**Kick-off: remote control praying mantis toy**

A brand that sells joke gifts online wants a lifelike praying mantis that rolls across the floor under an infrared remote with two keys. One key runs it straight ahead, the other spins it on the spot. It is a cheap impulse buy, so cost decides every close call. We plan 120,000 sets a year.

What the buyer asks for:

- Insect no larger than 220 × 190 × 100 mm with its limbs spread; closed remote within 65 × 40 × 22 mm.
- Insect, remote and cells together at most 80 g.
- At least 0.25 m/s on wood or tile.
- Both units run at 4.5 V on LR44 cells (11.6 mm across, 5.4 mm tall), which the brand already packs. The insect draws 0.27 W when running and plays for 20 minutes on a set.
- Control from 5 m indoors, from any side.
- It must look alive: the walking legs move as it runs, the eyes glow, and the head and forelegs stay where a child sets them.
- It must still run after a hand has leaned on its back with 20 N.
- It ships in a thin box inside a courier bag. A 1 m drop must not break a limb, and nothing may press the remote's keys on the way. Broken feelers and flat cells are the returns we fear most.
- EN 71-1 and EN 62115 apply. The cells may be reached only with a tool, and the fastener must stay with its cover.

We are a moulder of small plastic toys. Our tools open in two halves with at most two side slides. Assembly is by hand, with screwdrivers, soldering irons and glue; we have no plastic welding and no two-colour moulding.

# The design

**What the floor and the child ask of it**

I allow 50 g for the insect and 20 g for the remote, both with cells. The insect then weighs 0.49 N. The hard cases are spinning on the spot, a 20 N hand on the back, and knocks to long thin limbs in the post.

At 0.25 m/s, true walking would need ten steps a second even with 25 mm steps. The insect therefore rolls on hidden wheels, and its legs only wag.

**Going straight and spinning with little money**

| Option | For | Against |
|---|---|---|
| Two motors, one per wheel | Turns both ways | A second motor; two 16 mm cans end to end fill 32 of the 34 mm inside the body |
| One motor, one wheel freewheeling in reverse | Fewest gears | Backs round in an arc, not on the spot |
| One motor, left wheel's gear path switched by reversal | One motor, a true spin | A small see-saw and a drag spring; spins only clockwise |

I take the third. The right wheel follows the motor. The left wheel is driven through one of two swing gears on a see-saw:

- Forward: teeth 10:12:14:20, through an idler.
- Reverse: teeth 10:12:20, directly. One mesh fewer keeps the left wheel going forward while the right runs back.

Both paths give 2:1, as does the right wheel's 12:24, so the toy runs straight and spins about the middle of its axle.

A 0.09 N spring presses the cluster gear on the see-saw's studs, 4.4 mm from its pivot. At a friction of 0.15 the drag is 0.15 × 0.09 × 4.4 = 0.06 N mm. The bar is balanced, so this should rock it through 26° between two stops.

**Torque to skid the nose round**

The third wheel is 8 mm across, in a fixed fork 29 mm ahead of the axle. A castor would turn more easily but adds a swivel. A hard wheel that skids is cheaper if the motor can afford it.

- I estimate the centre of mass 10.5 mm ahead of the axle, so the front wheel carries 0.49 × 10.5 / 29 = 0.177 N.
- At a friction of 0.3, the yaw moment is 0.177 × 0.3 × 29 = 1.5 N mm.
- Over a 20.6 mm track and 7.5 mm wheel radius, both wheels together need 1.5 / 20.6 × 7.5 × 2 = 1.1 N mm.

A 7 × 16 mm coreless motor gives 2.6 N mm per ampere. At 50 mA, less 8 mA idling, through 21.1:1 and 70% efficiency, the wheels get 0.042 × 2.6 × 21.1 × 0.7 = 1.6 N mm. Leaving out the last 2:1 stage would give about 0.8, which is too little.

The cells have 15 ohm and the motor 30. The cells give 60 mA, 10 of it for lamp and electronics, so 4.5 − 0.06 × 15 − 0.05 × 30 = 2.1 V is left to turn the motor: 2.1 / 0.0026 / 21.1 = 38 rad/s, or 0.29 m/s before losses in the board's transistors.

**Carrying a hand's weight**

The reducer, cluster and idler gears run on 1 mm steel pins and the swing gears on moulded studs. The two wheel gears turn in the gearbox's walls, with a 1.5 mm steel axle reaching into both. All of it is greased and closed in. Two posts of the upper shell stand 0.2 mm above the gearbox, over the axle, and pass the wheels' load to the back. With 10 N on each wheel, the solid 2.5 mm spigot sees 10 × 1.5 = 15 N mm on about 1.1 mm³, or some 13 MPa. With all 20 N on one wheel it is 27 MPa, before the notch at the sharp root; that and the bare axle between the wheel gears have to be worked out.

**Legs that wag, limbs that bend**

An eccentric of 0.7 mm beside the left wheel rocks the hind legs' carrier about 6° each way, and a finger on that carrier rocks the middle pair the other way. Hard ABS limbs could snap in the post, so legs, forelegs and feelers are TPE. The six limbs plug in once the body is closed: walking legs on pegs with small barbs, forelegs on split pegs that turn stiffly.

The head turns 35° each way against an O-ring. A stop keeps the lamp's two wires from being wound up.

**Seeing the remote from any side**

A receiver in the nose would be blind from behind. It lies on the board and looks up through a 15 mm window in the back. The wing over it is thinned to 1 mm, and its dye passes 940 nm.

**A remote that stays quiet in the post**

A full-length cover slides 24 mm to bare the keys, and a sprung tongue holds it at both ends. The keys lie 0.25 mm below the face, so the cover clears them. Each unit also has a power switch, to be packed off against flat cells.

**Pieces, materials and what the tools ask**

| Pieces | Material | Process and its demand |
|---|---|---|
| Body shells, wing, cell doors, remote case, keys, thumb slide | ABS | Injection moulded; 3° draft on the insect's skin |
| Head halves | Translucent PVC | Moulded, parted at the eyes so that the head can be hollow |
| Legs, forelegs, antennae | TPE | Moulded, parted along the limb |
| Leg carriers, front wheel, wheel gears, swing arm | Acetal | Moulded; low friction where they rub |
| Other gears | PA6 | Moulded; pin gates clear of running faces |
| Gearbox halves, wheel hubs | ABS | Moulded |
| Pins, axle, drag spring | Stainless 304 | Cut and knurled wire; coiled |
| Tyres | Rubber | Pressed |
| Cell contacts | Stainless 301, nickel plated | Stamped and formed |
| Two boards | FR4 | Etched, machine placed |

Bought parts: motor, six LR44 cells, lamps, emitters, switches, O-ring, thread-forming screws of 1.7 mm, and an M2 screw and nut for each door.

**Wires**

Two leads run from the cells, the plus one through the belly switch. Two go to the motor and two up the hollow neck to the lamp. The remote has two. All are 0.6 mm over the insulation and soldered.

**Building and opening it**

1. Press the motor into the left gearbox half from outside and load pins and gears from the open side. Grease it, close it with one screw and press on the wheels.
2. Fit front wheel, switch, contacts and nut to the lower shell and solder the switch's two leads to it, then add gearbox, leg carriers and board.
3. Solder the other wire ends, glue the head round its lamp and antennae, and lay it in the neck.
4. Close the upper shell with three screws from below. Glue on the wing and plug in the six limbs.
5. Fit the cells and door. The remote is built the same way, from its back upward.

The user opens only the cell doors. Each screw has a narrow neck and stays in its door.

**Check against the brief**

| Target | Verdict |
|---|---|
| Insect 220 × 190 × 100 mm | Met: about 191 × 168 × 88, head at full turn |
| Remote 65 × 40 × 22 mm | Met: 57 × 36 × 19 |
| 80 g | Met by estimate: 70 g |
| 0.25 m/s | Not shown: 0.29 m/s on fresh cells leaves only 0.27 V for transistor losses and sagging cells, both to be worked out |
| 4.5 V, 0.27 W | 4.5 V met by three cells in series; 0.06 × 4.5 = 0.27 W has no margin and rests on estimates, so the current must be measured |
| 20 minutes | To be tested: it takes 0.02 of 0.12 Ah, but 60 mA is a heavy drain for these cells |
| 5 m from any side | To be tested |
| Straight run, spin, moving legs, glowing eyes, posable head and forelegs | Provided; the see-saw's drag and the friction holds to be tested |
| 20 N on the back, 1 m drop | To be tested, the drop in a shipping box that isn't designed yet |
| Keys safe in transit | Covered; catch to be tested |
| EN 71-1, EN 62115 | Tool-closed doors and captive screws provided; the rest to be tested |
| Two slides, hand assembly | Met as drawn: at most two slides, for the lower shell, the leg carriers and the remote's front and cover; no welding |
| Low cost | Not costed: tools, parts and handwork to be priced for 120,000 sets a year |

**What I accept, and what stays open**

- It spins one way only.
- There is no slip clutch: if a child drags it backward, the tyres skid. The tooth load under a pressing hand is still to be calculated.
- The middle feet clear the floor by only 0.8 mm at the end of their stroke. The carrier's play, 0.12 mm over 11.6 mm, is 0.86 mm at the foot and can use that up, so a foot may brush the floor. The feet must be raised.
- At the start the wheels can push with 3.5 / 7.5 = 0.47 N, nearly the insect's weight. The nose may hop for a few hundredths of a second. The controller needs a gradual start, not yet specified.
- Plugging in a leg takes an estimated 20 N, which the carrier's post must bear. This needs a test.

design.py (build123d, millimetres) builds the pieces and their assembly, and ends with product, the parts list, where each made piece names the folder of its shop programs. Its other words: bodies: what moves as one, the first standing still; joins: how the copies of a body hold; joints: a tree, each at 0 in the pose drawn; stops: copies that meet at the end of a range; couples: gears, screws, belts and cables; followers: pushed along until they touch; rolls: how it runs on the floor; springs: their two ends; cables: drawn only; order: each copy with the way it comes from, and how far; show: about six seconds of the product at work; along: threaded on before the wire is fixed; beside: lies by the product; pushed: stays until it is moved on; limbs: a latch, tab or flap that bends as part of its piece; yearly: how many are made in a year; spec: the ratings, loads, sizes and flows of such a product; turn: leaves its place by turning; drives: what moves each axis. Part 1 of 3:

FILE: design.py
"""Infrared remote-control praying mantis with its two-key remote."""

import functools
import math
from bisect import bisect
from collections import namedtuple
from itertools import accumulate

from build123d import *


# The insect's frame: head toward -x, its left side toward -y, drive axle at x = 0. It sits nose up on its wheels.
NOSE_UP = 7
WHEEL_D = 15
AXLE_Z = WHEEL_D / 2
DRAFT = 1
SKIN_DRAFT = SHUT_OFF = 3
WALL = 1.4
SQUEEZE = 0.12  # by which the root of a walking leg's peg is thicker than its seat

# Body: x, half width, belly, back, seam
BODY = [(-82, 5, 44.5, 53.6, 49.5), (-79.5, 6.2, 44, 54.6, 49.4), (-76, 6.7, 43.9, 54.9, 48.2), (-71, 6.6, 42.8, 53.8, 45.9),
        (-63, 5.7, 38.4, 50.2, 41.6), (-55, 5.4, 32.4, 45.3, 36.4), (-47, 5.9, 26.4, 39.8, 32.4), (-41, 7.5, 20.8, 36.2, 29.8),
        (-37.5, 9.1, 15.6, 34.9, 27.9), (-34, 11, 13, 34.8, 26), (-26, 15, 7.6, 36.2, 23.3), (-15, 18.1, 4.3, 37.5, 22.3),
        (-4, 18.6, 4, 37.5, 22.3), (8, 17.5, 4.4, 36.5, 22.3), (20, 15.5, 7, 34.5, 22.5), (32, 12.5, 11, 31.5, 22.8),
        (42, 8.1, 16, 28.4, 23), (46, 5, 19, 26.6, 23), (48, 2.4, 21.2, 24.8, 23)]
BELLY_FULLNESS, BACK_FULLNESS = 2.25, 2
BELLY_RINGS = [11, 17, 25, 33, 39, 44]
NECK_COLLAR_X = -79.5
SLOT_X, SLOT_Z, SLOT_R = (-26.8, -0.2), (13.8, 19.7), 3
FLAP_GAP = 0.35
CHEST_PORT_X, CHEST_PORT = -42, (2.7, 3.3)
CHEST_FOLDS, FOLD_D, FOLD_H = [(-39, 42), (-32.8, 46)], 3.6, 0.5  # x, and degrees to each side

# Wing cover: x, half width, crest, rim
WING = [(-38, 10.3, 36.7, 29.9), (-33, 13.1, 38.2, 26.9), (-25, 17, 39.7, 24.7), (-15, 19.6, 40.5, 23.8), (-4, 19.9, 40.3, 24.6),
        (8, 18.5, 39.4, 26.3), (20, 16.2, 38.4, 26.6), (32, 13, 37, 26.5), (43, 9.3, 34.7, 26.5), (50, 6, 31.8, 26.4),
        (53.5, 3.6, 29.6, 26.3), (55, 1.8, 28.2, 26.3)]
WING_WALL = 1.4
WING_SPLIT = (-39, -21, 2.6)  # from x, to x, width at the neck
WING_PEGS, WING_PEG_D = (-28, 20), 2.4
# Veins of one side: x, and degrees from the crest toward the rim
MAIN_VEINS = [[(-35, 17), (-29, 44), (-22, 68), (-16, 86)], [(-22, 7), (-16, 26), (-8, 50), (-1, 85)], [(-5, 4), (2, 22), (10, 52), (19, 84)],
              [(13, 4), (21, 32), (30, 60), (39, 83)], [(27, 6), (36, 40), (46, 76)], [(39, 8), (45, 36), (51, 62)]]
FINE_VEINS = [[(-36, 30), (-35.5, 48), (-36.8, 62)], [(-32.4, 29), (-33.5, 55), (-34, 82)],
              [(-26, 10), (-26.2, 26), (-28.4, 41), (-31, 57), (-30.6, 68), (-28.6, 77), (-28, 85)],
              [(-20.4, 12), (-22, 34), (-22, 45), (-25.5, 56), (-29, 64)], [(-17, 23), (-19.5, 48), (-21.5, 56), (-25, 73), (-23, 86)],
              [(-14, 32), (-16, 57), (-19.5, 72), (-20.5, 86)], [(-16, 3), (-13, 15), (-13.3, 24)], [(-11.4, 37), (-9.6, 27), (-5, 21), (-1.4, 15)],
              [(-3.6, 26), (-5.6, 38), (-9, 49), (-12.6, 58), (-12, 68)],
              [(-14, 84), (-12, 76), (-8, 74), (-5, 85)], [(2.4, 23), (1, 42), (-5.4, 62)], [(0.5, 51), (4, 66), (8, 69), (11, 85)],
              [(6.6, 39), (5.5, 52), (6, 62)],
              [(3, 4), (7, 15), (13, 26), (12.6, 38), (16, 48), (22, 62), (27, 84)], [(12.4, 60), (14, 76), (14, 86)],
              [(20, 4), (23, 20), (23, 38), (24, 52), (28, 66), (33, 84)],
              [(30, 17), (28.6, 34), (32, 48), (37, 62), (42, 82)], [(33, 5), (38, 26), (43, 46), (48.6, 70)], [(45, 8), (49, 28), (52, 44)]]
MAIN_VEIN_D, FINE_VEIN_D, MIDRIB_D = 0.8, 0.5, 1
RIM_BEAD, RIM_BEAD_D = [(x, 90) for x in (-37, -30, -20, -10, 0, 10, 20, 30, 40, 48)], 1

# Head
HEAD_Z = 49.5  # the hollow head is parted at this height
BROW = [(0, -92.7, -82.4, 11.2), (4, -92.4, -82.5, 10.6), (7, -91.2, -83.2, 8.8), (9.2, -89.7, -84.7, 5.4)]  # y, front, back, height
FACE = [(35.4, -86.8, -84.2, 3), (36.4, -87.8, -83.5, 5.2), (38.3, -88.6, -83.3, 7.2), (40, -89.5, -83.2, 11.6), (42.5, -90.6, -83.1, 14),
        (46, -91.6, -83, 14.4), (50, -92, -82.9, 14.6)]  # z, front, back, width
HEAD_ROOM = [(40.5, -87.6, -85, 5), (44, -89.5, -84.5, 10.5), (49.5, -90.8, -84.2, 12.4), (52, -90, -84.9, 10), (53.2, -88.6, -86.2, 5)]
EYE, EYE_D = (-87.2, 8.4), 8.2
EYE_WALL, EYE_WAY = 1.1, (-87.6, 3.8)  # the eyes are hollow, and a passage leads the lamp's light into each: x, diameter
HEAD_DOWEL_AT, HEAD_DOWEL = (-84, 4.7), (1.2, 1.2)  # two pegs set the crown on the face: diameter, length
JOWL = [(-87.2, 6, 45, 1.6), (-86.8, 5, 40.8, 2.8)]  # x, y, z, thickness
LABRUM = [(-89.2, 0, 41.6, 1.6), (-87.2, 0, 37.6, 3.2)]
FROWN = [(-92.2, 2.4, 49.1, 0.7), (-92.45, 0, 48.3, 0.8)]
HEAD_PEG_D, HEAD_BORE_D, HEAD_PEG_END = 5.4, 3.3, -78.4
HEAD_FLANGE_D, HEAD_STOP_W = 7.5, 1.2
NECK_RING, NECK_LIP, RING_GROOVE = (5, 1), 0.9, (6.9, 1.2)  # the O-ring that holds the head as it is set; its groove across and along
HEAD_SWING, HEAD_POSE = 35, 5
ANTENNA = [(-89.5, 3.8, 49.5, 1.6), (-93, 3.8, 49.5, 1.6), (-97.5, 4.6, 50.1, 1.6), (-103.5, 7, 54, 1.5), (-109.3, 10.8, 59.4, 1.4),
           (-114, 16, 62.6, 1.25), (-117.3, 21.2, 63.3, 1.1)]  # x, y, z, thickness
YOKE_X = (-89.4, -88)

# Foreleg, from its peg: two points across the limb (forward, up), and the thickness there
FORELEG_ROOT = (-75.5, 3, 44.6)
FORELEG_OUT, ELBOW_DROP = 7.2, 33.5
COXA = [(2.1, 0, -2.1, 0, 3.7), (3.6, -5, -0.8, -5.9, 3.3), (6.6, -13, 2.1, -14.3, 3.1), (8.6, -20, 4.3, -21.2, 3.1), (10.6, -25.5, 6, -27.6, 3.3),
        (12.6, -28.8, 7.7, -33, 3.5), (14.4, -30.3, 11.4, -35.6, 3.3), (15.8, -31.2, 15, -35.1, 2.3)]
FEMUR = [(18.4, -28, 19.5, -34.8, 2.9), (22.8, -24.6, 25.2, -33, 3.3), (28.2, -22.2, 31.4, -31.6, 3.5),
         (36, -18.4, 40.4, -28, 3.4), (44, -14.6, 47.2, -22.2, 3.2), (50.4, -11.8, 52.6, -17.4, 3), (54.2, -10.4, 55.3, -15.9, 3),
         (55.4, -11, 56.1, -15.3, 2.3)]
TIBIA = [(57.6, -10.8, 56.5, -15.6, 2.8), (59.4, -13.4, 56.8, -16.4, 2.4), (59.9, -18.4, 56.7, -18.6, 2.2),
         (60.3, -24.5, 55.5, -23.8, 2.5), (58.8, -32.6, 54, -31.8, 2.4), (56.3, -38.6, 53.6, -37.8, 2.2), (53.2, -43.8, 51.6, -42.2, 1.8),
         (49.9, -46.6, 49.3, -44.6, 1.6), (46.8, -47, 47, -45.3, 1.4), (44.4, -45.9, 44.9, -45, 1)]
SPINES = [(49.9, -17.4, 50.4, -21.2), (45.7, -21.2, 46.5, -25), (41.9, -24.5, 42.7, -28.7), (36.7, -27.5, 37.3, -31.8), (31.6, -29.6, 31.4, -34)]  # root, tip
SPUR = (55.6, -35.6, 48.4, -38)  # root, tip
KNEE_TOOTH = (53, -15.8, 53.2, -17.9)  # root, tip
COXA_BEADS, BEAD_D = (-10, -13, -16, -19, -22), 1.8  # heights of the beads along the coxa's front edge
CREASES, CREASE = [(15.7, -31.5, 15.1, -34.8), (17.6, -29.9, 23.8, -32.9), (55.3, -11.3, 55.9, -15.1)], (0.9, 0.3)  # at elbow, hip and knee; width, depth
FORELEG_PEG_D, FORELEG_PEG_L, FORELEG_GRIP = 2.8, 3.5, 0.12  # the solid root of the peg is so much thicker than its seat
FORELEG_BARB, FORELEG_SLIT = (0.3, 1.1, 2), (1.2, 1)  # each barb's depth, height and width; the slit's width and its foot
FORELEG_POSE = {"left": 25, "right": 0}  # degrees outward
FORELEG_SWING = {"left": (-14, 142), "right": (-42, 150)}  # from the other foreleg round to a middle leg or the wing

# Walking legs, from the carrier's post: each stretch as points x, y, z and thickness
LEG_Z = 16.8
MIDDLE_X, HIND_X = -20, -10
SOCKET_Y, SOCKET_D, LEG_PEG_D, LEG_PEG_FLAT = (6.5, 11), 4.8, 2.7, 0.9
LEG_PEG_PLAY, LEG_PEG_ROOT = 0.05, 1  # the peg slides into its socket, all but a tight root of this length
BARB_Y, BARB_WINDOW, BARB = 7.7, 1.6, (0.3, 1.4, 0.6)  # the socket's window, and each barb's depth, length and width
MIDDLE_LEG = [[(0, 11, LEG_Z, 3.6), (0.2, 16, 17.2, 3.7), (0.8, 21, 17.5, 3.9), (0.6, 25.4, 14.2, 3.9), (0.1, 30, 7.4, 3.1)],
              [(0.1, 30, 7.4, 3), (0.7, 41, 10.2, 3.1), (0, 53.5, 14.8, 2.8), (-1.2, 63.8, 18.6, 2.3)],
              [(-1.2, 63.8, 18.6, 2.1), (-11.2, 77.2, 1.1, 1.6)], [(-11.2, 77.2, 1.1, 1.6), (-12.8, 83, -1.6, 1.3)]]
HIND_LEG = [[(0, 11, LEG_Z, 3.6), (0.1, 15.5, 16.9, 3.8), (1.1, 20, 16.6, 3.9), (3.4, 26.5, 13.2, 2.9)],
            [(3.4, 26.5, 13.2, 2.8), (14.4, 35.7, 18.9, 2.8), (25.5, 44.9, 24.7, 2.2)],
            [(25.5, 44.9, 24.7, 2.1), (36.6, 47.6, 11.6, 1.5)], [(36.6, 47.6, 11.6, 1.5), (45, 50.5, 10.4, 1.2)]]
KNEE_SWELL = (1, 0.3, 0.25, 0.2)
POST_D, POST_FOOT_D, POST_DRAFT, POST_RUN, HUB_D, HUB_Z = 3.5, 4.7, 0.5, 0.12, 5.6, (10.2, 21.8)
FINGER_L, FINGER_D, LEVER_H = 4.6, 2.2, 3
PRONG_Y, PRONG_T, PRONG_W, PRONG_Z, PRONG_PLAY = -6.1, 1.1, 1.6, (6.2, 10.8), 0.09
HIND_POSE = 6
FINGER_AT = (HIND_X - FINGER_L * math.cos(math.radians(HIND_POSE)), -FINGER_L * math.sin(math.radians(HIND_POSE)))
MIDDLE_POSE = math.degrees(math.atan2(FINGER_AT[1], FINGER_AT[0] - MIDDLE_X))

# Front fork and wheels
FRONT_X, FRONT_WHEEL_D, FRONT_WHEEL_W, FRONT_PIN = -28.4, 8, 4.6, (1.5, 8)
FRONT_Z = AXLE_Z + (FRONT_WHEEL_D / 2 - AXLE_Z + FRONT_X * math.sin(math.radians(NOSE_UP))) / math.cos(math.radians(NOSE_UP))
FORK_L, FORK_GAP, FORK_CHEEK, FORK_RIB, FORK_TIP_Z = 7, 5.4, 1.4, 1.4, -2.4
WHEEL_Y, WHEEL_W, RIM_D, TYRE_BORE, TREADS = 8.8, 3, 11.4, 10.9, 24
ARCH, ARCH_Z = (18.8, 27.2), 6

# Gearbox, seen from the left about the axle: x back, y up, z toward the left wheel
Gear = namedtuple("Gear", "teeth module backlash clearance")
PINION, REDUCER, REDUCER_PINION, CLUSTER = (Gear(teeth, 0.3, 0.08, 0.06) for teeth in (9, 25, 10, 38))
RIGHT_PINION, RIGHT_GEAR, SUN, SWING_GEAR, IDLER, LEFT_GEAR = (Gear(teeth, 0.4, 0.1, 0.1) for teeth in (12, 24, 10, 12, 14, 20))
RATIO = REDUCER.teeth / PINION.teeth * CLUSTER.teeth / REDUCER_PINION.teeth * RIGHT_GEAR.teeth / RIGHT_PINION.teeth
CLUSTER_ANGLE, REDUCER_ANGLE, MOTOR_ANGLE, ARM_SWING = 65, 48, 70, 26
CASE_IN, CASE_WALL, CASE_SEAM = (-7.3, 2.3), 1, -5.8
CASE_OUT = (CASE_IN[0] - CASE_WALL, CASE_IN[1] + CASE_WALL)
# The planes of the gears, each from z to z
LEVEL_RIGHT, LEVEL_CLUSTER, LEVEL_SWING, LEVEL_LEFT, LEVEL_ARM = (-7, -5), (-4.3, -3.1), (-2.4, 0.2), (-2.3, 0.2), (0.8, 2.1)
END_PLAY, THRUST_D, PIN_BOSS_D, STUB = 0.1, 2.4, 2.9, 0.4  # at each thrust face; the hubs and the bosses round the pins; room for a gate's stub
LAND_D, LAND_Z, SUN_END = 10.3, -2.8, -0.2  # the cluster's smooth face, on which the swing arm's studs drag
PIN, AXLE = (1, 11.5), (1.5, 16)  # diameter, length
PIN_Z, AXLE_END = (sum(CASE_OUT) - PIN[1]) / 2, -8.2
PIN_RUN, RUN, LEAD_IN = 0.08, 0.1, 0.3
PRESS = 0.985  # a hole, as a share of the knurled pin or flatted spigot that is pressed into it
PINION_BORE, PINION_END = 0.75, -4.4
RIGHT_JOURNAL_D, LEFT_JOURNAL_D, LEFT_COLLAR_D, SPIGOT_D, SPIGOT_FLAT = 3.6, 6, 6.6, 2.5, 0.8
ECCENTRIC_D, ECCENTRICITY = 4.4, 0.7
PRONG_X = -HIND_X / math.cos(math.radians(HIND_POSE))
PRONG_ARM_END = PRONG_X + ECCENTRIC_D / 2 + PRONG_W + 0.25
ARM_W, STUD_D, SWING_HUB_D, STOP_D, STOP_REACH = 3.4, 1.8, 2.7, 1.8, 3
SPRING_WIRE, SPRING_D, SPRING_COILS, SPRING_FREE, SPRING_L = 0.12, 1.8, 5, 3.2, 2  # 0.09 N
CASE_PEGS, CASE_PEG_D, CASE_LUG_D = [(-4, 12.4), (12.6, 3.1)], 1.4, 3.4
CASE_SCREW_AT, CASE_SCREW_L, CASE_BOSS_D = (0.5, 16.4), 8, 3.9
EAR_X, EAR_END, EAR_Z, EAR_SPIGOT = -9.2, -11.8, (10.2, 12.6), (3, 0.8)  # the shell's spigot enters the ear: diameter, height
MOTOR_D, MOTOR_L, MOTOR_SHAFT, MOTOR_FACE = 7, 16, (0.8, 4.4), -2.5  # coreless 716 motor
MOTOR_OHMS, MOTOR_NM_PER_A, MOTOR_IDLE_A, MOTOR_RATED_A, CELLS_OHMS, VOLTS = 30, 0.0026, 0.008, 0.05, 15, 4.5

# Fastenings and electrics
SCREW_D, SCREW_L, SCREW_HEAD = 1.7, 5, (3.2, 1.4)
# A door's M2 screw is wound through the door's narrow hole once, and runs in a steel nut. Backed out, its thread lies free in a relief behind the door.
CAPTIVE_D, CAPTIVE_PITCH, CAPTIVE_HEAD, CAPTIVE_NECK, CAPTIVE_HOLE_D = 2, 0.4, (3.5, 1.4), (1.5, 3.2), 1.7
RELIEF, NUT, NUT_BOSS_D, NUT_POCKET = (3, 2), (4, 1.6), 6.6, 2.4  # the relief across and deep; ISO 4032 M2 across flats and high
PILOT_D, CLEAR_D, BOSS_D, WELL_D, WELL_BOSS_D, FLOOR, PILOT_L = 1.35, 2, 3.6, 3.7, 5.8, 1.2, 4.5
SHELL_SCREWS = [(-69, 44.2), (-35.6, 25), (41, 20.4)]  # x, height of the head's seat
CELL_D, CELL_H, CELLS = 11.6, 5.4, 3  # IEC LR44
BAY, BAY_WALLS, BAY_AT = (12.1, 18.6), (1.3, 1.6), (22, 17)  # across and along three LR44; side and end wall; x and z
CONTACT_T, CONTACT_W, CONTACT_R, CONTACT_RISE = 0.15, 4, 0.6, 5
CONTACT_TAIL, CONTACT_ROOT, CONTACT_LEAF, CONTACT_TIP, CONTACT_LEAN, CONTACT_BACK = 3.2, 1, 5.5, 1.5, 12, 60
TIP_ROOM = (4.6, 0.6, 2)  # a groove in each end wall takes the contact's lead-in: width, depth, and its end below the cells' axis
DOOR_T, DOOR_LEDGE, DOOR_GAP, DOOR_SCREW, DOOR_TAB_W = 1.1, 0.65, 0.2, (32.2, 12.9), 6.4
BOARD_T, BOARD_X, BOARD_W, BOARD_Z = 0.8, (-29, -2), 23, HUB_Z[1] + 0.2
SWITCH_X, SWITCH_Z, SWITCH, SWITCH_KNOB, SWITCH_TRAVEL, SWITCH_PITCH = -15, 6.4, (3.7, 8.6, 3.6), 1.5, 2, 2.5  # slide switch SS12D00
RECEIVER_AT, WINDOW, PANE_T = (-15, 0.9), 15, 1  # the receiver looks up through a window in the back and a thin pane of the wing
PADS = {"plus": (-15, -9.2), "minus": (-3.8, -9.7), "motor a": (-3.8, -7), "motor b": (-3.8, -4.3), "lamp a": (-27.2, -1.27), "lamp b": (-27.2, 1.27)}
WIRE_D = 0.6
LAMP_X, LAMP_LEADS = -82.7, 4.6

# Remote: x across, y toward the nose, lying on its back
REMOTE_W, REMOTE_L, REMOTE_END, REMOTE_H, REMOTE_SEAM, REMOTE_WALL = 35, 57, 9.6, 14.3, 10.8, 1.2
REMOTE_AT, REMOTE_TURN = (104, 116), -29
COVER = [(0, 35, 56.4, 9.6), (1.2, 34.6, 55.2, 9.8), (2.3, 32.6, 51.4, 10.6), (3, 27.6, 45.6, 11.6)]  # height, width, length, rise of the ends
COVER_Z, COVER_TRAVEL = REMOTE_H + 0.15, 24
PANEL_W, PANEL_Y, PANEL_H = 33.2, (-24, -8, 3, 5), 4.2  # y of the tip, waist, dip and corners
THUMB_Y, THUMB = 2, (13.4, 20.5, 0.2)  # the oval hollow: half width, half length, depth
GRIP_DOTS = [(0, 20.6), *((x, y) for x in (-4.8, 4.8) for y in (8.8, 16.8)), *((x, y) for x in (-9.6, 0, 9.6) for y in (5.4, 12.8))]
RAIL_X, LUG_Y, LIP, LIP_T, GROOVE_Z = 16, (7.3, 15.5), 0.8, 1, (11.9, 13.2)
CATCH_Y, CATCH_W, CATCH_L, CATCH_BITE = 1.5, 5, 13, 0.7  # a spring tongue whose ridge holds the cover shut or open
KEY_X, KEY_Y, KEY_R, KEY_TRAVEL, KEY_SWITCH_AT = (1.9, 12), 15.8, 15.6, 0.25, (6, 18.6)
KEY_FLANGE, KEY_LIFT = (0.55, 0.9), 0.25  # width and thickness; free room over it, so that no key is held down
KEY_SWITCH, KEY_SWITCH_H = (4.2, 3.2, 1.7), 2.5  # tactile switch PTS810, whose longest stroke is the keys' travel
BLANK_AT, BLANK = (6.8, 9.4), (10.2, 7.6)
EMITTER_X, EMITTER_Y, INDICATOR_Y = 6, 24.3, 25
SLIDER_Y, SLIDER, SLIDER_KNOB, SLIDER_TRAVEL = -0.3, (2.6, 6.7, 1.4), (1.5, 1.3), 1.5  # slide switch PCM12
THUMB_SLIDE = (0.8, 2.4, 5.8)  # how far it stands out, its width, and its flange's length
RIDGE_Y, RIDGE = (-15, -2.6), (0.8, 4)  # beside the slider: height, width
REMOTE_BAY_AT, REMOTE_DOOR_SCREW = (-16, 7.1), (-5.8, 1.6)
REMOTE_SCREWS, REMOTE_SCREW_L = [(-8, -5.9), (8, -5.9), (0, 11)], 6
REMOTE_BOARD_Z, REMOTE_BOARD_Y, REMOTE_BOARD_W = 7.6, (-8.4, 26.9), 31.8


def polar(origin, radius, angle):
    return origin[0] + radius * math.cos(math.radians(angle)), origin[1] + radius * math.sin(math.radians(angle))


def bearing(a, b):
    return math.degrees(math.atan2(b[1] - a[1], b[0] - a[0]))


def centres(gear, other):
    return gear.module * (gear.teeth + other.teeth) / 2


def corner(a, b, opposite):
    """The angle between two sides of a triangle."""
    return math.degrees(math.acos((a * a + b * b - opposite * opposite) / (2 * a * b)))


# Centres of the gears. The swing arm is a see-saw on the cluster's axis with a gear at each end; its angle is that of its rear end.
STAGE, SWING_R = centres(RIGHT_PINION, RIGHT_GEAR), centres(SUN, SWING_GEAR)
AXLE_AT = (0, 0)
CLUSTER_AT = polar(AXLE_AT, STAGE, CLUSTER_ANGLE)
REDUCER_AT = polar(CLUSTER_AT, centres(REDUCER_PINION, CLUSTER), REDUCER_ANGLE)
MOTOR_AT = polar(REDUCER_AT, centres(PINION, REDUCER), MOTOR_ANGLE)
ARM_REVERSE = CLUSTER_ANGLE - corner(STAGE, SWING_R, centres(SWING_GEAR, LEFT_GEAR))
ARM_FORWARD = ARM_REVERSE - ARM_SWING
FORWARD_AT, TURN_AT = (polar(CLUSTER_AT, side * SWING_R, ARM_FORWARD) for side in (1, -1))
IDLER_AT = polar(AXLE_AT, centres(IDLER, LEFT_GEAR),
                 bearing(AXLE_AT, FORWARD_AT) - corner(math.hypot(*FORWARD_AT), centres(IDLER, LEFT_GEAR), centres(SWING_GEAR, IDLER)))
ARM_STOPS = [polar(polar(CLUSTER_AT, side * STOP_REACH, angle), (ARM_W + STOP_D) / 2, angle + 90) for side, angle in ((-1, ARM_FORWARD), (1, ARM_REVERSE))]


# ---------------------------------------------------------------- modelling tools

def between(rows, x):
    """The row at x, on curves that pass through the given rows and never overshoot them."""
    rates = [[(v - u) / (b[0] - a[0]) for u, v in zip(a, b)] for a, b in zip(rows, rows[1:])]
    slopes = [rates[0], *([2 * p * q / (p + q) if p * q > 0 else 0 for p, q in zip(a, b)] for a, b in zip(rates, rates[1:])), rates[-1]]
    k = min(max(bisect([r[0] for r in rows], x) - 1, 0), len(rows) - 2)
    h = rows[k + 1][0] - rows[k][0]
    t = (x - rows[k][0]) / h
    return [(1 + 2 * t) * (1 - t) ** 2 * a + t * (1 - t) ** 2 * h * p + t * t * (3 - 2 * t) * b + t * t * (t - 1) * h * q
            for a, b, p, q in zip(rows[k], rows[k + 1], slopes[k], slopes[k + 1])]


def even(rows, count):
    """So many rows at even steps along the outline, for a loft without bulges."""
    run = [0, *accumulate(math.dist(a, b) for a, b in zip(rows, rows[1:]))]
    table = [(s, *r) for s, r in zip(run, rows)]
    return [between(table, run[-1] * k / (count - 1))[1:] for k in range(count)]


def arch_point(half, crown, rim, fullness, angle):
    """(y, z) on a section's arch, so many degrees from its crown; the flanks lean in by the skin's draft."""
    rise, reach = (abs(f(math.radians(angle))) ** (2 / fullness) for f in (math.cos, math.sin))
    lean = math.tan(math.radians(SKIN_DRAFT)) * abs(crown - rim)
    return math.copysign((half - lean * rise) * reach, angle), rim + (crown - rim) * rise


def arch(x, half, crown, rim, fullness):
    """One section of a half shell, carried on past its rim."""
    past = 0.38 * (rim - crown)
    foot = (half + math.tan(math.radians(SKIN_DRAFT)) * abs(past), rim + past)
    fine = [(-foot[0], foot[1]), *(arch_point(half, crown, rim, fullness, a) for a in range(-90, 91, 2)), foot]
    run = [0, *accumulate(math.dist(a, b) for a, b in zip(fine, fine[1:]))]
    points = []
    for k in range(19):
        i = min(bisect(run, s := run[-1] * k / 18) - 1, len(run) - 2)
        points.append(Vector(x, *(u + (v - u) * (s - run[i]) / (run[i + 1] - run[i]) for u, v in zip(fine[i], fine[i + 1]))))
    return Wire([Edge.make_spline(points, parameters=list(range(19))), Edge.make_line(points[-1], points[0])])


def half_skin(rows, fullness, inset, start, end, count):
    """A smooth solid through rows (x, half width, crown, rim) from x = start to end, lying inset under the skin."""
    sections = []
    for x, *_ in even([between(rows, start), *(r for r in rows if start + 0.5 < r[0] < end - 0.5), between(rows, end)], count):
        (_, half, crown, rim), ahead = between(rows, x), between(rows, x + 0.01)
        side, top = (inset * min(math.hypot(1, (b - a) / 0.01), 1.45) for a, b in zip((half, crown), ahead[1:]))
        sections.append(arch(x, half - side, crown - math.copysign(top, crown - rim), rim, fullness))
    return Solid.make_loft(sections)


def beyond(line, side, lift=0.0):
    """All that lies above (side 1) or below (-1) a parting line of points (x, z)."""
    points = [Vector(x, -60, z + lift) for x, z in line]
    a, b = points[0] - Vector(40, 0, 0), points[-1] + Vector(40, 0, 0)
    corners = [points[-1], b, Vector(b.X, -60, side * 120), Vector(a.X, -60, side * 120), a, points[0]]
    return Solid.extrude(Face(Wire([Edge.make_spline(points), *(Edge.make_line(p, q) for p, q in zip(corners, corners[1:]))])), (0, 120, 0))


def blade(sections, count=14):
    """A solid through oval sections (a, b, across): a and b are the ends of one axis, across is the other axis."""
    grid = []
    for row in even([(*a, *b, *across) for a, b, across in sections], count):
        a, b, across = Vector(row[:3]), Vector(row[3:6]), Vector(row[6:])
        grid.append([(a + b + across * math.cos(t) + (b - a) * math.sin(t)) / 2 for t in (k % 32 * math.pi / 16 for k in range(33))])
    skin = Face.make_surface_from_array_of_points(grid, tol=0.02, min_deg=3, max_deg=3)
    return Solid(Shell([skin, *(Face(Wire(rim)) for rim in skin.edges() if rim.is_closed)])).fix()


def rod(path, seam, step=2.5):
    """A round rod along points (x, y, z, thickness)."""
    if len(path) == 2:
        a, b = Vector(path[0][:3]), Vector(path[1][:3])
        return Solid.make_cone(path[0][3] / 2, path[1][3] / 2, (b - a).length, facing(a, b - a, seam))
    rows = even(path, max(5, round(sum(math.dist(a, b) for a, b in zip(path, path[1:])) / step)))
    line = Edge.make_spline([r[:3] for r in rows], parameters=list(range(len(rows))))
    ways = [line.tangent_at(Vector(r[:3])) for r in rows]
    return Solid.make_loft([Wire.make_circle(r[3] / 2, facing(r[:3], way, seam)) for r, way in zip(rows, ways)])


def facing(origin, way, toward):
    way, toward = Vector(way).normalized(), Vector(toward)
    return Plane(Vector(origin), x_dir=toward - way * toward.dot(way), z_dir=way)


def ball(centre, d, pole):
    return Solid.make_sphere(d / 2, Plane(Vector(centre), z_dir=pole))


def post(x, y, z0, z1, d, draft=DRAFT):
    """A round boss or core pin, d across at z1, that widens by its draft toward z0."""
    plane = Plane((x, y, z0), x_dir=(1, 0, 0), z_dir=(0, 0, z1 - z0))
    grow = abs(z1 - z0) * math.tan(math.radians(draft))
    return Solid.make_cone(d / 2 + grow, d / 2, abs(z1 - z0), plane) if draft else Solid.make_cylinder(d / 2, abs(z1 - z0), plane)


def peg(x, y, z0, z1, d):
    """A parallel peg with a lead-in at z1."""
    with BuildPart(mode=Mode.PRIVATE) as pin:
        add(post(x, y, z0, z1, d, 0))
        chamfer(pin.edges().sort_by(Axis.Z)[-1 if z1 > z0 else 0], LEAD_IN)
    return pin.part


def pilot(x, y, mouth, bottom):
    """A cored hole in which a screw forms its own thread."""
    return post(x, y, mouth, bottom, PILOT_D - 0.05, 0.7)


def block(xs, ys, z0, z1, draft=DRAFT):
    """A rib or pocket over xs and ys at z1, that widens by its draft toward z0."""
    (x0, x1), (y0, y1), grow = sorted(xs), sorted(ys), abs(z1 - z0) * math.tan(math.radians(draft))
    low, high = ([(x0 - g, y0 - g, z), (x1 + g, y0 - g, z), (x1 + g, y1 + g, z), (x0 - g, y1 + g, z)] for g, z in ((grow, z0), (0, z1)))
    sides = [[low[k - 1], low[k], high[k], high[k - 1]] for k in range(4)]
    return Solid(Shell([Face(Wire.make_polygon(corners)) for corners in (low, high, *sides)])).fix()


def span(middle, size):
    return middle - size / 2, middle + size / 2


def along_x(x0, x1, y, z, d):
    return Solid.make_cylinder(d / 2, abs(x1 - x0), Plane((min(x0, x1), y, z), x_dir=(0, 0, 1), z_dir=(1, 0, 0)))


def along_y(x, y0, y1, z, d):
    return Solid.make_cylinder(d / 2, abs(y1 - y0), Plane((x, min(y0, y1), z), x_dir=(0, 0, 1), z_dir=(0, 1, 0)))


def each(solids, mode=Mode.ADD):
    """Adds solids to the open part, or cuts them from it, one by one."""
    for solid in solids:
        add(solid, mode=mode, clean=False)


# ---------------------------------------------------------------- body shells

SEAM = [(r[0], r[4]) for r in even(BODY, 50)]
WING_RIM = [(r[0], r[3]) for r in even(WING, 30)]
BAY_X, BAY_Y = span(BAY_AT[0], BAY[0]), span(0, BAY[1])
BAY_ROOF = BAY_AT[1] + BAY[0] / 2
DOOR_X, DOOR_Y = span(BAY_AT[0], BAY[0] + 2 * DOOR_LEDGE), span(0, BAY[1] + 2 * DOOR_LEDGE)
PLATE_X, PLATE_Y = ((low + DOOR_GAP, high - DOOR_GAP) for low, high in (DOOR_X, DOOR_Y))
TONGUE_X, TONGUE_Z = BAY_X[0] - BAY_WALLS[0] - 1.2, 7.3
NECK_END = (BODY[0][0], BODY[0][0] + WALL)
RING_X = (NECK_END[0] + NECK_LIP, NECK_END[0] + NECK_LIP + RING_GROOVE[1])
FORELEG_SEAT_Z = FORELEG_ROOT[2] + FORELEG_PEG_L - 0.1
DOOR_NUT_TOP = DOOR_SCREW[1] + FLOOR + RELIEF[1] + NUT_POCKET


@functools.cache
def belly(inset=0.0):
    rows = [(x, half, low, seam) for x, half, low, _, seam in BODY]
    return half_skin(rows, BELLY_FULLNESS, inset, BODY[0][0] + inset, BODY[-1][0] - 1.6 * inset, 50)


@functools.cache
def back(inset=0.0):
    rows = [(x, half, high, seam) for x, half, _, high, seam in BODY]
    return half_skin(rows, BACK_FULLNESS, inset, BODY[0][0] + inset, BODY[-1][0] - 1.6 * inset, 50)


def ring(x, side, d=1.0, sunk=0.25):
    """A soft ridge across the belly (side -1) or the back (1)."""
    _, half, low, high, seam = between(BODY, x)
    crown, fullness = (high - sunk, BACK_FULLNESS) if side > 0 else (low + sunk, BELLY_FULLNESS)
    path = [(x, *arch_point(half - sunk, crown, seam, fullness, a), d) for a in (-90, *range(-84, 85, 7), 90)]
    return rod([(*path[0][:2], seam - side * 0.7, d), *path, (*path[-1][:2], seam - side * 0.7, d)], (1, 0, 0), min(half / 6, 2))


def fold(x, spread):
    """A low, soft fold across the chest, which runs out at both ends."""
    path = []
    for k in range(-4, 5):
        under = FOLD_D / 2 - FOLD_H + (FOLD_H + 0.3) * (k / 4) ** 4
        skin = lambda dx, da: Vector(x + dx, *arch_point(*(between(BODY, x + dx)[i] for i in (1, 2, 4)), BELLY_FULLNESS, spread * k / 4 + da))
        inward = (skin(0.1, 0) - skin(-0.1, 0)).cross(skin(0, 1) - skin(0, -1)).normalized()
        path.append((*(skin(0, 0) + inward * under), FOLD_D))
    return rod(path, (1, 0, 1), 1.5)


@functools.cache
def ringed_belly():
    with BuildPart() as skin:
        add(belly())
        each(ring(x, -1) for x in BELLY_RINGS)
    return skin.part


def fork():
    """Two cheeks with round ends, each with a rib down both edges."""
    top, outside = 16, FORK_GAP / 2 + FORK_CHEEK + FORK_RIB
    with BuildPart() as cheeks:
        add(block(span(FRONT_X, FORK_L), span(0, 2 * outside), top, FORK_TIP_Z))
        fillet(cheeks.edges().filter_by(Axis.Y).group_by(Axis.Z)[0], 2.8)
        add(block(span(FRONT_X, 2 * FORK_L), span(0, FORK_GAP - 0.5), FORK_TIP_Z - 1, top + 1), mode=Mode.SUBTRACT)
        for side in (-1, 1):
            add(block(span(FRONT_X, FORK_L - 2 * FORK_RIB - 1.3), (side * (outside - FORK_RIB + 0.3), side * 9), FORK_TIP_Z - 1, top + 1, 0.7),
                mode=Mode.SUBTRACT)
    return cheeks.part


def leg_slots():
    """The notch in each flank, open to the seam."""
    with BuildPart() as notch:
        add(block(SLOT_X, (9.5, 40), 34, SLOT_Z[0], SHUT_OFF))
        fillet(notch.edges().filter_by(Axis.Y).group_by(Axis.Z)[0], SLOT_R)
    return [notch.part, notch.part.mirror(Plane.XZ)]


def neck_hole():
    """The head's seat, with the O-ring's groove behind its lip."""
    return along_x(NECK_END[0] - 1, RING_X[0], 0, HEAD_Z, HEAD_PEG_D + 0.2) + along_x(RING_X[0], RING_X[1] + 0.05, 0, HEAD_Z, RING_GROOVE[0])


def neck_wall():
    return block((RING_X[0], RING_X[1]), (-8, 8), 40, 58, 0)


def nut_pocket(x, y, seat):
    """A tight hexagon for a door's nut, above the relief; seat is the height of the screw's head."""
    floor = seat + FLOOR + RELIEF[1]
    with BuildPart(mode=Mode.PRIVATE) as pocket:
        with BuildSketch(Plane.XY.offset(floor)):
            with Locations((x, y)):
                RegularPolygon(NUT[0] * PRESS / 2, 6, major_radius=False)
        extrude(amount=NUT_POCKET + 0.1)
    return pocket.part


def gearbox_seat():
    """A boss with a spigot under the gearbox's ear; behind, a rib under its lug and two cheeks that set the axle square."""
    (lug_x, lug_z), wall = CASE_PEGS[1], BAY_X[0] - 0.5
    cheeks = [block((lug_x - 0.5, wall), (-face - side * RUN, -face - side * (RUN + FLOOR)), 0, AXLE_Z + lug_z + 1.5)
              for face, side in zip(CASE_OUT, (-1, 1))]
    return [post(EAR_X, -CASE_SEAM, 0, EAR_Z[0], BOSS_D + 0.6), peg(EAR_X, -CASE_SEAM, EAR_Z[0], EAR_Z[0] + EAR_SPIGOT[1] - 0.1, EAR_SPIGOT[0]),
            block((lug_x - 0.5, wall), span(-CASE_SEAM - 0.6, FLOOR), 0, AXLE_Z + lug_z - CASE_LUG_D / 2 - 0.1), *cheeks]


def belly_bosses():
    """What stands inside the lower shell."""
    out = [block(span(BAY_AT[0], BAY[0] + 2 * BAY_WALLS[0] - 0.2), span(0, BAY[1] + 2 * BAY_WALLS[1] - 0.1), 0, BAY_ROOF + FLOOR, 0.5),
           block((BAY_X[1], DOOR_SCREW[0] + 4.6), span(0, DOOR_TAB_W + 3), 0, DOOR_SCREW[1] + 2 * FLOOR),
           post(DOOR_SCREW[0], 0, 0, DOOR_NUT_TOP, NUT_BOSS_D), *gearbox_seat(),
           block(span(SWITCH_X, SWITCH[0] + 2.4), span(0, SWITCH[1] + 2.4), 0, SWITCH_Z + SWITCH[2] - 0.6),
           block(span(MOTOR_AT[0], 1.2), (-MOTOR_FACE - MOTOR_L - 0.3, -20), 0, AXLE_Z + MOTOR_AT[1] - 2.2),  # keeps the motor in its seat
           neck_wall() - beyond(SEAM, 1)]
    for x in (MIDDLE_X, HIND_X):
        out += [post(x, 0, 0, HUB_Z[0], POST_FOOT_D, 0.7), post(x, 0, HUB_Z[0] - 1, BOARD_Z, POST_D, POST_DRAFT)]
    out += [post(x, 0, z - 14, z + FLOOR + 0.6, WELL_BOSS_D) for x, z in SHELL_SCREWS]
    seats = (FORELEG_ROOT[0] - 2.3, FORELEG_ROOT[0] + 2.6)
    out += [block(seats, (-7, 7), 40, FORELEG_SEAT_Z, 0) - beyond(SEAM, 1), block(seats, (-4.9, 4.9), FORELEG_ROOT[2] + 1, FORELEG_SEAT_Z, 0)]
    return [*out, block((NECK_END[1] - 0.4, seats[0] + 0.3), span(0, HEAD_STOP_W), 40, HEAD_Z - HEAD_PEG_D / 2 - 0.1, 0)]


def foreleg_sockets():
    """A tight seat with a lead-in for each peg, behind a recess for the leg's shoulder."""
    x, y, z = FORELEG_ROOT
    steps = ((z - 3, z, 4.5, 0), (z, z + LEAD_IN, FORELEG_PEG_D, 45), (z + LEAD_IN, FORELEG_SEAT_Z, FORELEG_PEG_D, 0))
    return [post(x, side * y, *step) for side in (-1, 1) for step in steps]


@functools.cache
def belly_pockets():
    """What is sunk into the lower shell from below, but for the chest's holes and the wheels' wells."""
    out = [block(DOOR_X, DOOR_Y, 0, 20, 0.5) - belly(DOOR_T),
           block(BAY_X, BAY_Y, 0, BAY_ROOF, 0.5),
           block(span(BAY_AT[0], TIP_ROOM[0]), span(0, BAY[1] + 2 * TIP_ROOM[1]), 0, BAY_AT[1] - TIP_ROOM[2], 0.5),
           block((BAY_X[1] - 1, DOOR_SCREW[0] + 3.4), span(0, DOOR_TAB_W + 0.5), 0, DOOR_SCREW[1] + FLOOR),
           post(DOOR_SCREW[0], 0, DOOR_SCREW[1], DOOR_SCREW[1] + FLOOR + RELIEF[1], RELIEF[0]),
           block((BAY_X[0] - BAY_WALLS[0] - 0.15, BAY_X[0] + 1), span(0, DOOR_TAB_W + 0.5), 0, TONGUE_Z + DOOR_T + 0.6, 0.5),
           block(span(SWITCH_X, SWITCH_KNOB + 0.4), span(0, SWITCH_KNOB + SWITCH_TRAVEL + 0.4), 0, SWITCH_Z),
           block(span(CHEST_PORT_X, CHEST_PORT[0]), span(0, CHEST_PORT[1]), 10, 26.5, SHUT_OFF),
           block((-6.8, 11.9), span(0, 2 * WHEEL_Y - 0.2), 0, 9, SHUT_OFF), *foreleg_sockets()]
    out += [block(span(0, WHEEL_D + 1.2), (side * (WHEEL_Y - 0.6), side * (WHEEL_Y + WHEEL_W + 0.5)), 0, 11, SHUT_OFF) for side in (-1, 1)]
    for x, z in SHELL_SCREWS:
        out += [post(x, 0, z - 16, z, WELL_D), post(x, 0, z, z + FLOOR, CLEAR_D, 0)]
    return out


def contact_slots(roof):
    """Where each contact clips over an end wall of a bay, about the middle of the cells."""
    reach = BAY[1] / 2
    return [block(span(0, CONTACT_W + 0.6), (side * (reach - 1.6), side * (reach + BAY_WALLS[1] + 0.6)), roof + 1, CONTACT_RISE) for side in (-1, 1)]


@functools.cache
def outside(side):
    """All that lies outside the middle of the upper (side 1) or lower (-1) shell's wall."""
    return beyond(SEAM, side, -side * 0.2) - (back if side > 0 else belly)(WALL / 2)


@functools.cache
def make_lower_shell():
    with BuildPart() as shell:
        add(ringed_belly(), clean=False)
        each(fold(*at) for at in CHEST_FOLDS)
        each([fork(), block(span(0, ARCH[0]), span(0, ARCH[1]), 13, ARCH_Z, 3)])
        each([beyond(SEAM, 1), belly(WALL), *leg_slots()], Mode.SUBTRACT)
        each(boss - outside(-1) for boss in belly_bosses())
        each(belly_pockets(), Mode.SUBTRACT)
        each((Pos(BAY_AT[0], 0, BAY_AT[1]) * slot for slot in contact_slots(BAY_ROOF + FLOOR - BAY_AT[1])), Mode.SUBTRACT)
        each([post(x, 0, z + 4, z + FLOOR, BOSS_D + 0.2) for x, z in SHELL_SCREWS], Mode.SUBTRACT)
        each([pilot(x, 0, BOARD_Z + 1, BOARD_Z + BOARD_T - SCREW_L - 0.6) for x in (MIDDLE_X, HIND_X)], Mode.SUBTRACT)
        each([pilot(EAR_X, -CASE_SEAM, EAR_Z[1], EAR_Z[1] - SCREW_L - 0.6), nut_pocket(DOOR_SCREW[0], 0, DOOR_SCREW[1])], Mode.SUBTRACT)
        each([block(span(SWITCH_X, SWITCH[0] + 0.1), span(0, SWITCH[1] + 0.1), HUB_Z[0] + 1, SWITCH_Z, 0.5),
              neck_hole(),
              along_y(FRONT_X, -8, 8, FRONT_Z, FRONT_PIN[0] * PRESS)], Mode.SUBTRACT)
    return shell.part


def flaps(lift=0.0):
    """The room of the two flaps that hang from the upper shell into the leg slots."""
    inset = FLAP_GAP - (SLOT_Z[1] + lift - SLOT_Z[0]) * math.tan(math.radians(SHUT_OFF))
    xs = (SLOT_X[0] + inset, SLOT_X[1] - inset)
    return [block(xs, (side * 9, side * 70), 30, SLOT_Z[1] + lift, SHUT_OFF) for side in (-1, 1)]


def back_pockets():
    """Holes for the wing's pegs and the window over the infrared receiver."""
    out = [post(x, 0, 45, between(BODY, x)[3] - 3.4, WING_PEG_D + 0.1, 0) for x in WING_PEGS]
    return [*out, block(span(RECEIVER_AT[0], WINDOW), span(0, WINDOW), 45, 33, SHUT_OFF)]


@functools.cache
def make_upper_shell():
    with BuildPart() as shell:
        each([back(), ring(NECK_COLLAR_X, 1, 2, 0.75)])
        each([beyond(SEAM, -1).cut(*flaps()), back(WALL)], Mode.SUBTRACT)
        bosses = [post(x, 0, z + 14, z + FLOOR, BOSS_D) for x, z in SHELL_SCREWS]
        bosses += [post(x, 0, 45, between(BODY, x)[3] - 3.4, WING_PEG_D + 2) for x in WING_PEGS]
        # Two posts above the axle take the wheels' load from the gearbox, and one keeps the door's nut in its pocket
        bosses += [post(CASE_SCREW_AT[0], -z, 45, AXLE_Z + CASE_SCREW_AT[1] + CASE_BOSS_D / 2 + 0.2, 3) for z in (CASE_IN[0] + 0.3, CASE_IN[1] - 0.3)]
        bosses += [post(DOOR_SCREW[0], 0, 45, DOOR_NUT_TOP + 0.2, 2.6)]
        bosses += [block(span(BAY_AT[0], 3), span(side * (BAY[1] + BAY_WALLS[1]) / 2, 1.2), 40, BAY_AT[1] + CONTACT_RISE + CONTACT_R + CONTACT_T + 0.2)
                   for side in (-1, 1)]  # keep the contacts on their walls
        each(boss - outside(1) for boss in [*bosses, neck_wall() - beyond(SEAM, -1)])
        each([pilot(x, 0, z, z + FLOOR + PILOT_L) for x, z in SHELL_SCREWS], Mode.SUBTRACT)
        each([*back_pockets(), neck_hole()], Mode.SUBTRACT)
    return shell.part


# ---------------------------------------------------------------- wing cover

@functools.cache
def wing_skin(inset=0.0):
    """The room under the wing runs out at the neck."""
    return half_skin(WING, BACK_FULLNESS, inset, WING[0][0] - 0.5 * bool(inset), WING[-1][0] - 1.5 * inset, 30)


def vein(path, d):
    """A raised line on the wing, through points (x, degrees from the crest)."""
    points = []
    for x, angle in even([(x, angle / 4) for x, angle in path], 4 * len(path)):
        _, half, crest, rim = between(WING, x)
        points.append((x, *arch_point(half - d / 8, crest - d / 8, rim, BACK_FULLNESS, 4 * angle), d))
    x, y, z, _ = points[len(points) // 2]
    return rod(points, (0, -y, between(WING, x)[3] - z), 1.6)


def wing_split():
    """The notch behind the neck, where the two wings part."""
    start, end, width = WING_SPLIT
    path = [(x, 0, between(WING, x)[2] + lift, d) for x, lift, d in ((start, 0.75, width), ((start + end) / 2, 0.45, 0.7 * width), (end, 0.6, 0.4 * width))]
    return rod(path, (0, 0, 1))

@functools.cache
def make_wing_cover():
    with BuildPart() as wing:
        bead = vein(RIM_BEAD, RIM_BEAD_D)
        each([wing_skin(), bead, bead.mirror(Plane.XZ)])
        each([beyond(WING_RIM, -1), wing_skin(WING_WALL), wing_split()], Mode.SUBTRACT)
        each([wing_skin(PANE_T) & block(span(RECEIVER_AT[0], WINDOW), span(0, WINDOW), 30, 45)], Mode.SUBTRACT)
        for x in WING_PEGS:
            seat = between(BODY, x)[3]
            each([peg(x, 0, between(WING, x)[2] - 0.8, seat - 3, WING_PEG_D)])
        midrib = vein([(WING_SPLIT[1] + 1, 0), *((x, 0) for x in range(-10, 51, 10)), (WING[-1][0] - 2, 0)], MIDRIB_D)
        veins = [vein(path, MAIN_VEIN_D) for path in MAIN_VEINS] + [vein(path, FINE_VEIN_D) for path in FINE_VEINS]
        add([midrib, *veins, *(v.mirror(Plane.XZ) for v in veins)])
    return wing.part


# ---------------------------------------------------------------- head and limbs

def upright_oval(rows, count):
    return blade([((front, 0, z), (rear, 0, z), (0, width, 0)) for z, front, rear, width in rows], count)


def head_hollows():
    """The room inside the head and eyes, the bore of its peg with a groove for the lamp's flange, and the holes for the antennae."""
    holes = [along_x(-94, ANTENNA[0][0] + 1.1, side * ANTENNA[0][1], HEAD_Z, ANTENNA[0][3] + 0.04) for side in (-1, 1)]
    eyes = [ball((EYE[0], side * EYE[1], HEAD_Z), EYE_D - 2 * EYE_WALL, (0, 0, 1)) for side in (-1, 1)]
    return [upright_oval(HEAD_ROOM, 12), along_x(EYE[0], HEAD_PEG_END + 1, 0, HEAD_Z, HEAD_BORE_D), along_x(LAMP_X - 1.05, LAMP_X + 0.05, 0, HEAD_Z, 3.9),
            along_y(EYE_WAY[0], -EYE[1], EYE[1], HEAD_Z, EYE_WAY[1]), *eyes, *holes]


def head_dowel_holes():
    return [post(HEAD_DOWEL_AT[0], side * HEAD_DOWEL_AT[1], HEAD_Z, HEAD_Z - HEAD_DOWEL[1] - 0.2, HEAD_DOWEL[0] + 0.04, 0) for side in (-1, 1)]


def face_marks():
    """The upper lip, a jowl at each side, and the frown between the antennae."""
    paths = [LABRUM, *([(x, side * y, z, d) for x, y, z, d in path] for path in (JOWL, FROWN) for side in (-1, 1))]
    return [*(rod(path, (1, 0, 0)) for path in paths), *(ball(path[-1][:3], path[-1][3] + 0.1, (1, 0, 0)) for path in paths[:-1])]


@functools.cache
def head():
    """The hollow head with its neck peg, before it is parted along the line of the eyes."""
    brow = [(-y, *rest) for y, *rest in BROW[:0:-1]] + BROW
    with BuildPart() as whole:
        each([blade([((front, y, HEAD_Z), (rear, y, HEAD_Z), (0, 0, height)) for y, front, rear, height in brow]), upright_oval(FACE, 16)])
        each(ball((EYE[0], side * EYE[1], HEAD_Z), EYE_D, (0, 0, 1)) for side in (-1, 1))
        each([*face_marks(), along_x(EYE[0], HEAD_PEG_END, 0, HEAD_Z, HEAD_PEG_D)])
        with BuildSketch(Plane.YZ.offset(HEAD_PEG_END)):  # a half flange that keeps the head on, notched for the neck's stop rib
            with Locations((0, HEAD_Z)):
                Circle(HEAD_FLANGE_D / 2)
                Rectangle(10, 5, align=(Align.CENTER, Align.MAX), mode=Mode.INTERSECT)
            apex = (0, HEAD_Z + HEAD_STOP_W / 2 / math.sin(math.radians(HEAD_SWING)))
            Polygon(apex, polar(apex, 9, 270 - HEAD_SWING), polar(apex, 9, 270 + HEAD_SWING), align=None, mode=Mode.SUBTRACT)
        extrude(amount=RING_X[1] + 0.15 - HEAD_PEG_END)
        each(head_hollows(), Mode.SUBTRACT)
    return whole.part


def make_head_face():
    with BuildPart() as face:
        add(head(), clean=False)
        each([block((-100, -70), (-20, 20), HEAD_Z, 70, 0), *head_dowel_holes()], Mode.SUBTRACT)
    return face.part


def make_head_crown():
    with BuildPart() as crown:
        add(head(), clean=False)
        each([block((-100, -70), (-20, 20), HEAD_Z, 20, 0)], Mode.SUBTRACT)
        each(peg(HEAD_DOWEL_AT[0], side * HEAD_DOWEL_AT[1], HEAD_Z, HEAD_Z - HEAD_DOWEL[1], HEAD_DOWEL[0]) for side in (-1, 1))
    return crown.part


def make_antennae():
    """Both feelers on one yoke, which lies between the head's front wall and the lamp."""
    x, y, z, d = ANTENNA[0]
    with BuildPart() as antennae:
        add(block(YOKE_X, (-y, y), *span(z, 1.2), 0))
        for side in (-1, 1):
            path = [(px, side * py, pz, pd) for px, py, pz, pd in [(x + 1, y, z, d), *ANTENNA[1:]]]
            each([rod(path, (0, 0, 1), 1.8), ball(path[-1][:3], path[-1][3] + 0.1, (0, 0, 1))])
    return antennae.part


def limb_point(forward, up, leaning=False):
    return -forward, FORELEG_OUT * (-up / ELBOW_DROP if leaning else 1), up


def foreleg_peg():
    """Its solid root turns stiffly in the seat; above it two barbed prongs bend together as they pass."""
    (depth, height, width), (slit, foot) = FORELEG_BARB, FORELEG_SLIT
    with BuildPart(mode=Mode.PRIVATE) as pin:
        add(Solid.make_cone(FORELEG_PEG_D / 2 + depth, FORELEG_PEG_D / 2 - 0.15, height, Plane.XY.offset(FORELEG_PEG_L)))
        add(block(span(0, 6), span(0, width), 0, 6, 0), mode=Mode.INTERSECT)
        add(post(0, 0, 0, FORELEG_PEG_L, FORELEG_PEG_D + FORELEG_GRIP, 0))
        each([block(span(0, slit), span(0, 6), foot + slit / 2, 6, 0), along_y(0, -3, 3, foot + slit / 2, slit)], Mode.SUBTRACT)
    return pin.part


def crease(limb, line, side):
    """A shallow groove across one face of the limb, which runs out toward both edges."""
    (width, depth), path = CREASE, []
    for k in range(-3, 4):
        x, y, z = limb_point(*(a + (b - a) * (k + 3) / 6 for a, b in zip(line[:2], line[2:])))
        skin = max(side * point.Y for point, _ in limb.find_intersection_points(Axis((x, y, z), (0, 1, 0))))
        path.append((x, side * (skin + width / 2 - depth + (depth + 0.3) * (k / 3) ** 4), z, width))
    return rod(path, (0, side, 0), 0.6)


@functools.cache
def make_right_foreleg():
    limb = blade([(limb_point(*r[:2], r in COXA[:-1]), limb_point(*r[2:4], r in COXA[:-1]), (0, r[4], 0)) for r in COXA + FEMUR + TIBIA], 200)
    with BuildPart() as leg:
        each([limb])
        each((crease(limb, line, side) for line in CREASES for side in (-1, 1)), Mode.SUBTRACT)
        each(rod([(*limb_point(*s[:2]), 2), (*limb_point(*s[2:]), 0.6)], (0, 1, 0)) for s in [*SPINES, KNEE_TOOTH])
        edge = [(-up, forward) for forward, up, *_ in COXA[:-1]]
        each(ball(limb_point(between(edge, -up)[1] - 0.6, up, True), BEAD_D, (0, 1, 0)) for up in COXA_BEADS)
        each([blade([(limb_point(SPUR[0], SPUR[1] + 2.2), limb_point(SPUR[0] - 0.8, SPUR[1] - 2), (0, 1.9, 0)),
                     (limb_point(SPUR[0] - 4, SPUR[1] - 0.2), limb_point(SPUR[0] - 3.8, SPUR[1] - 2.6), (0, 1.5, 0)),
                     (limb_point(SPUR[2], SPUR[3] + 0.4), limb_point(SPUR[2], SPUR[3] - 0.4), (0, 0.8, 0))], 6)])
        each([foreleg_peg()])
    return leg.part


def make_left_foreleg():
    with BuildPart() as leg:
        add(make_right_foreleg().mirror(Plane.XZ), clean=False)
    return leg.part


def leg_peg(grow=-LEG_PEG_PLAY, deeper=0.0, root=LEG_PEG_ROOT):
    """A round peg with a thicker root, and a flat on one side, which clocks the leg."""
    pin = peg(0, 0, SOCKET_Y[1], SOCKET_Y[0] - deeper, LEG_PEG_D + grow)
    if root:
        pin += peg(0, 0, SOCKET_Y[1], SOCKET_Y[1] - root, LEG_PEG_D + SQUEEZE)
    return Pos(0, 0, LEG_Z) * Rot(-90, 0, 0) * pin - block((LEG_PEG_FLAT + grow / 2, 3), (0, 20), 0, 30, 0)


def leg_barbs():
    """Two narrow ribs with a long lead-in, which flatten as they pass and catch in the socket's window."""
    depth, length, width = BARB
    start = facing((0, BARB_Y - BARB_WINDOW / 2, LEG_Z), (0, 1, 0), (1, 0, 0))
    return Solid.make_cone(LEG_PEG_D / 2 - LEG_PEG_PLAY, LEG_PEG_D / 2 + depth, length, start) & block(span(0, width), (0, 20), 0, 30, 0)


def walking_leg(stretches, side, pull):
    with BuildPart() as leg:
        for path, swell in zip(stretches, KNEE_SWELL):
            each([rod(path, pull, 1.6), ball(path[-1][:3], path[-1][3] + swell, pull)])
        each([along_y(0, SOCKET_Y[1], SOCKET_Y[1] + 1, LEG_Z, SOCKET_D - 0.6), leg_peg()])
        each([block((-5, 5), (SOCKET_Y[1] - 2, SOCKET_Y[1]), 10, 24, 0) - leg_peg()], Mode.SUBTRACT)
        each([leg_barbs()])
    return leg.part if side > 0 else leg.part.mirror(Plane.XZ)


def make_right_middle_leg():
    return walking_leg(MIDDLE_LEG, 1, (1, 0, 0))


def make_left_middle_leg():
    return walking_leg(MIDDLE_LEG, -1, (1, 0, 0))


def make_right_hind_leg():
    return walking_leg(HIND_LEG, 1, (0, 0, 1))


def make_left_hind_leg():
    return walking_leg(HIND_LEG, -1, (0, 0, 1))


# ---------------------------------------------------------------- leg carriers

def leg_sockets():
    return [leg_peg(0, 0.4, 0), leg_peg(0, 0.4, 0).mirror(Plane.XZ)]


def carrier_bore():
    """It has the post's draft, so the play is the same from end to end."""
    return post(0, 0, HUB_Z[0], BOARD_Z, POST_D + POST_RUN, POST_DRAFT)


def carrier():
    """A long hub on its post, with a socket for a leg at each side."""
    with BuildPart() as bar:
        each([post(0, 0, LEG_Z, HUB_Z[1], HUB_D, 0.8), post(0, 0, LEG_Z, HUB_Z[0], HUB_D, 0.6)])
        each([block(span(0, 2.4), span(0, 2 * SOCKET_Y[0]), LEG_Z - 1.4, LEG_Z + 1.4, 0)])
        each(along_y(0, side * (SOCKET_Y[0] - 1.5), side * SOCKET_Y[1], LEG_Z, SOCKET_D) for side in (-1, 1))
        each([carrier_bore(), *leg_sockets()], Mode.SUBTRACT)
        each((block(span(0, BARB_WINDOW + 0.1), span(side * BARB_Y, BARB_WINDOW), 0, 30, 0) for side in (-1, 1)), Mode.SUBTRACT)
    return bar.part


def make_middle_carrier():
    """Its fork takes the hind carrier's finger, so the two rock against each other."""
    reach = HIND_X - MIDDLE_X - FINGER_L
    with BuildPart() as bar:
        add(carrier())
        with BuildSketch(Plane.XY.offset(LEG_Z)):
            with Locations((2.2, 0)):
                Rectangle(reach - 1, FINGER_D + 2.6, align=(Align.MIN, Align.CENTER))
            with Locations((reach + 1.5, 0)):
                SlotOverall(6.2, FINGER_D + RUN, mode=Mode.SUBTRACT)
        extrude(amount=LEVER_H / 2, both=True)
    return bar.part


def prong(side):
    """A thin blade with round edges, which rolls on the eccentric as the carrier rocks."""
    sections = []
    for z in (PRONG_Z[0], LEG_Z - LEVER_H / 2):
        grow = 2 * (z - AXLE_Z) * math.tan(math.radians(POST_DRAFT))
        with BuildSketch(Plane.XY.offset(z), mode=Mode.PRIVATE) as section:
            with Locations((PRONG_X + side * (ECCENTRIC_D / 2 + PRONG_PLAY + PRONG_W / 2), PRONG_Y)):
                SlotOverall(PRONG_W + grow, PRONG_T + grow)
        sections.append(section.sketch.face().outer_wire())
    return Solid.make_loft(sections, True)
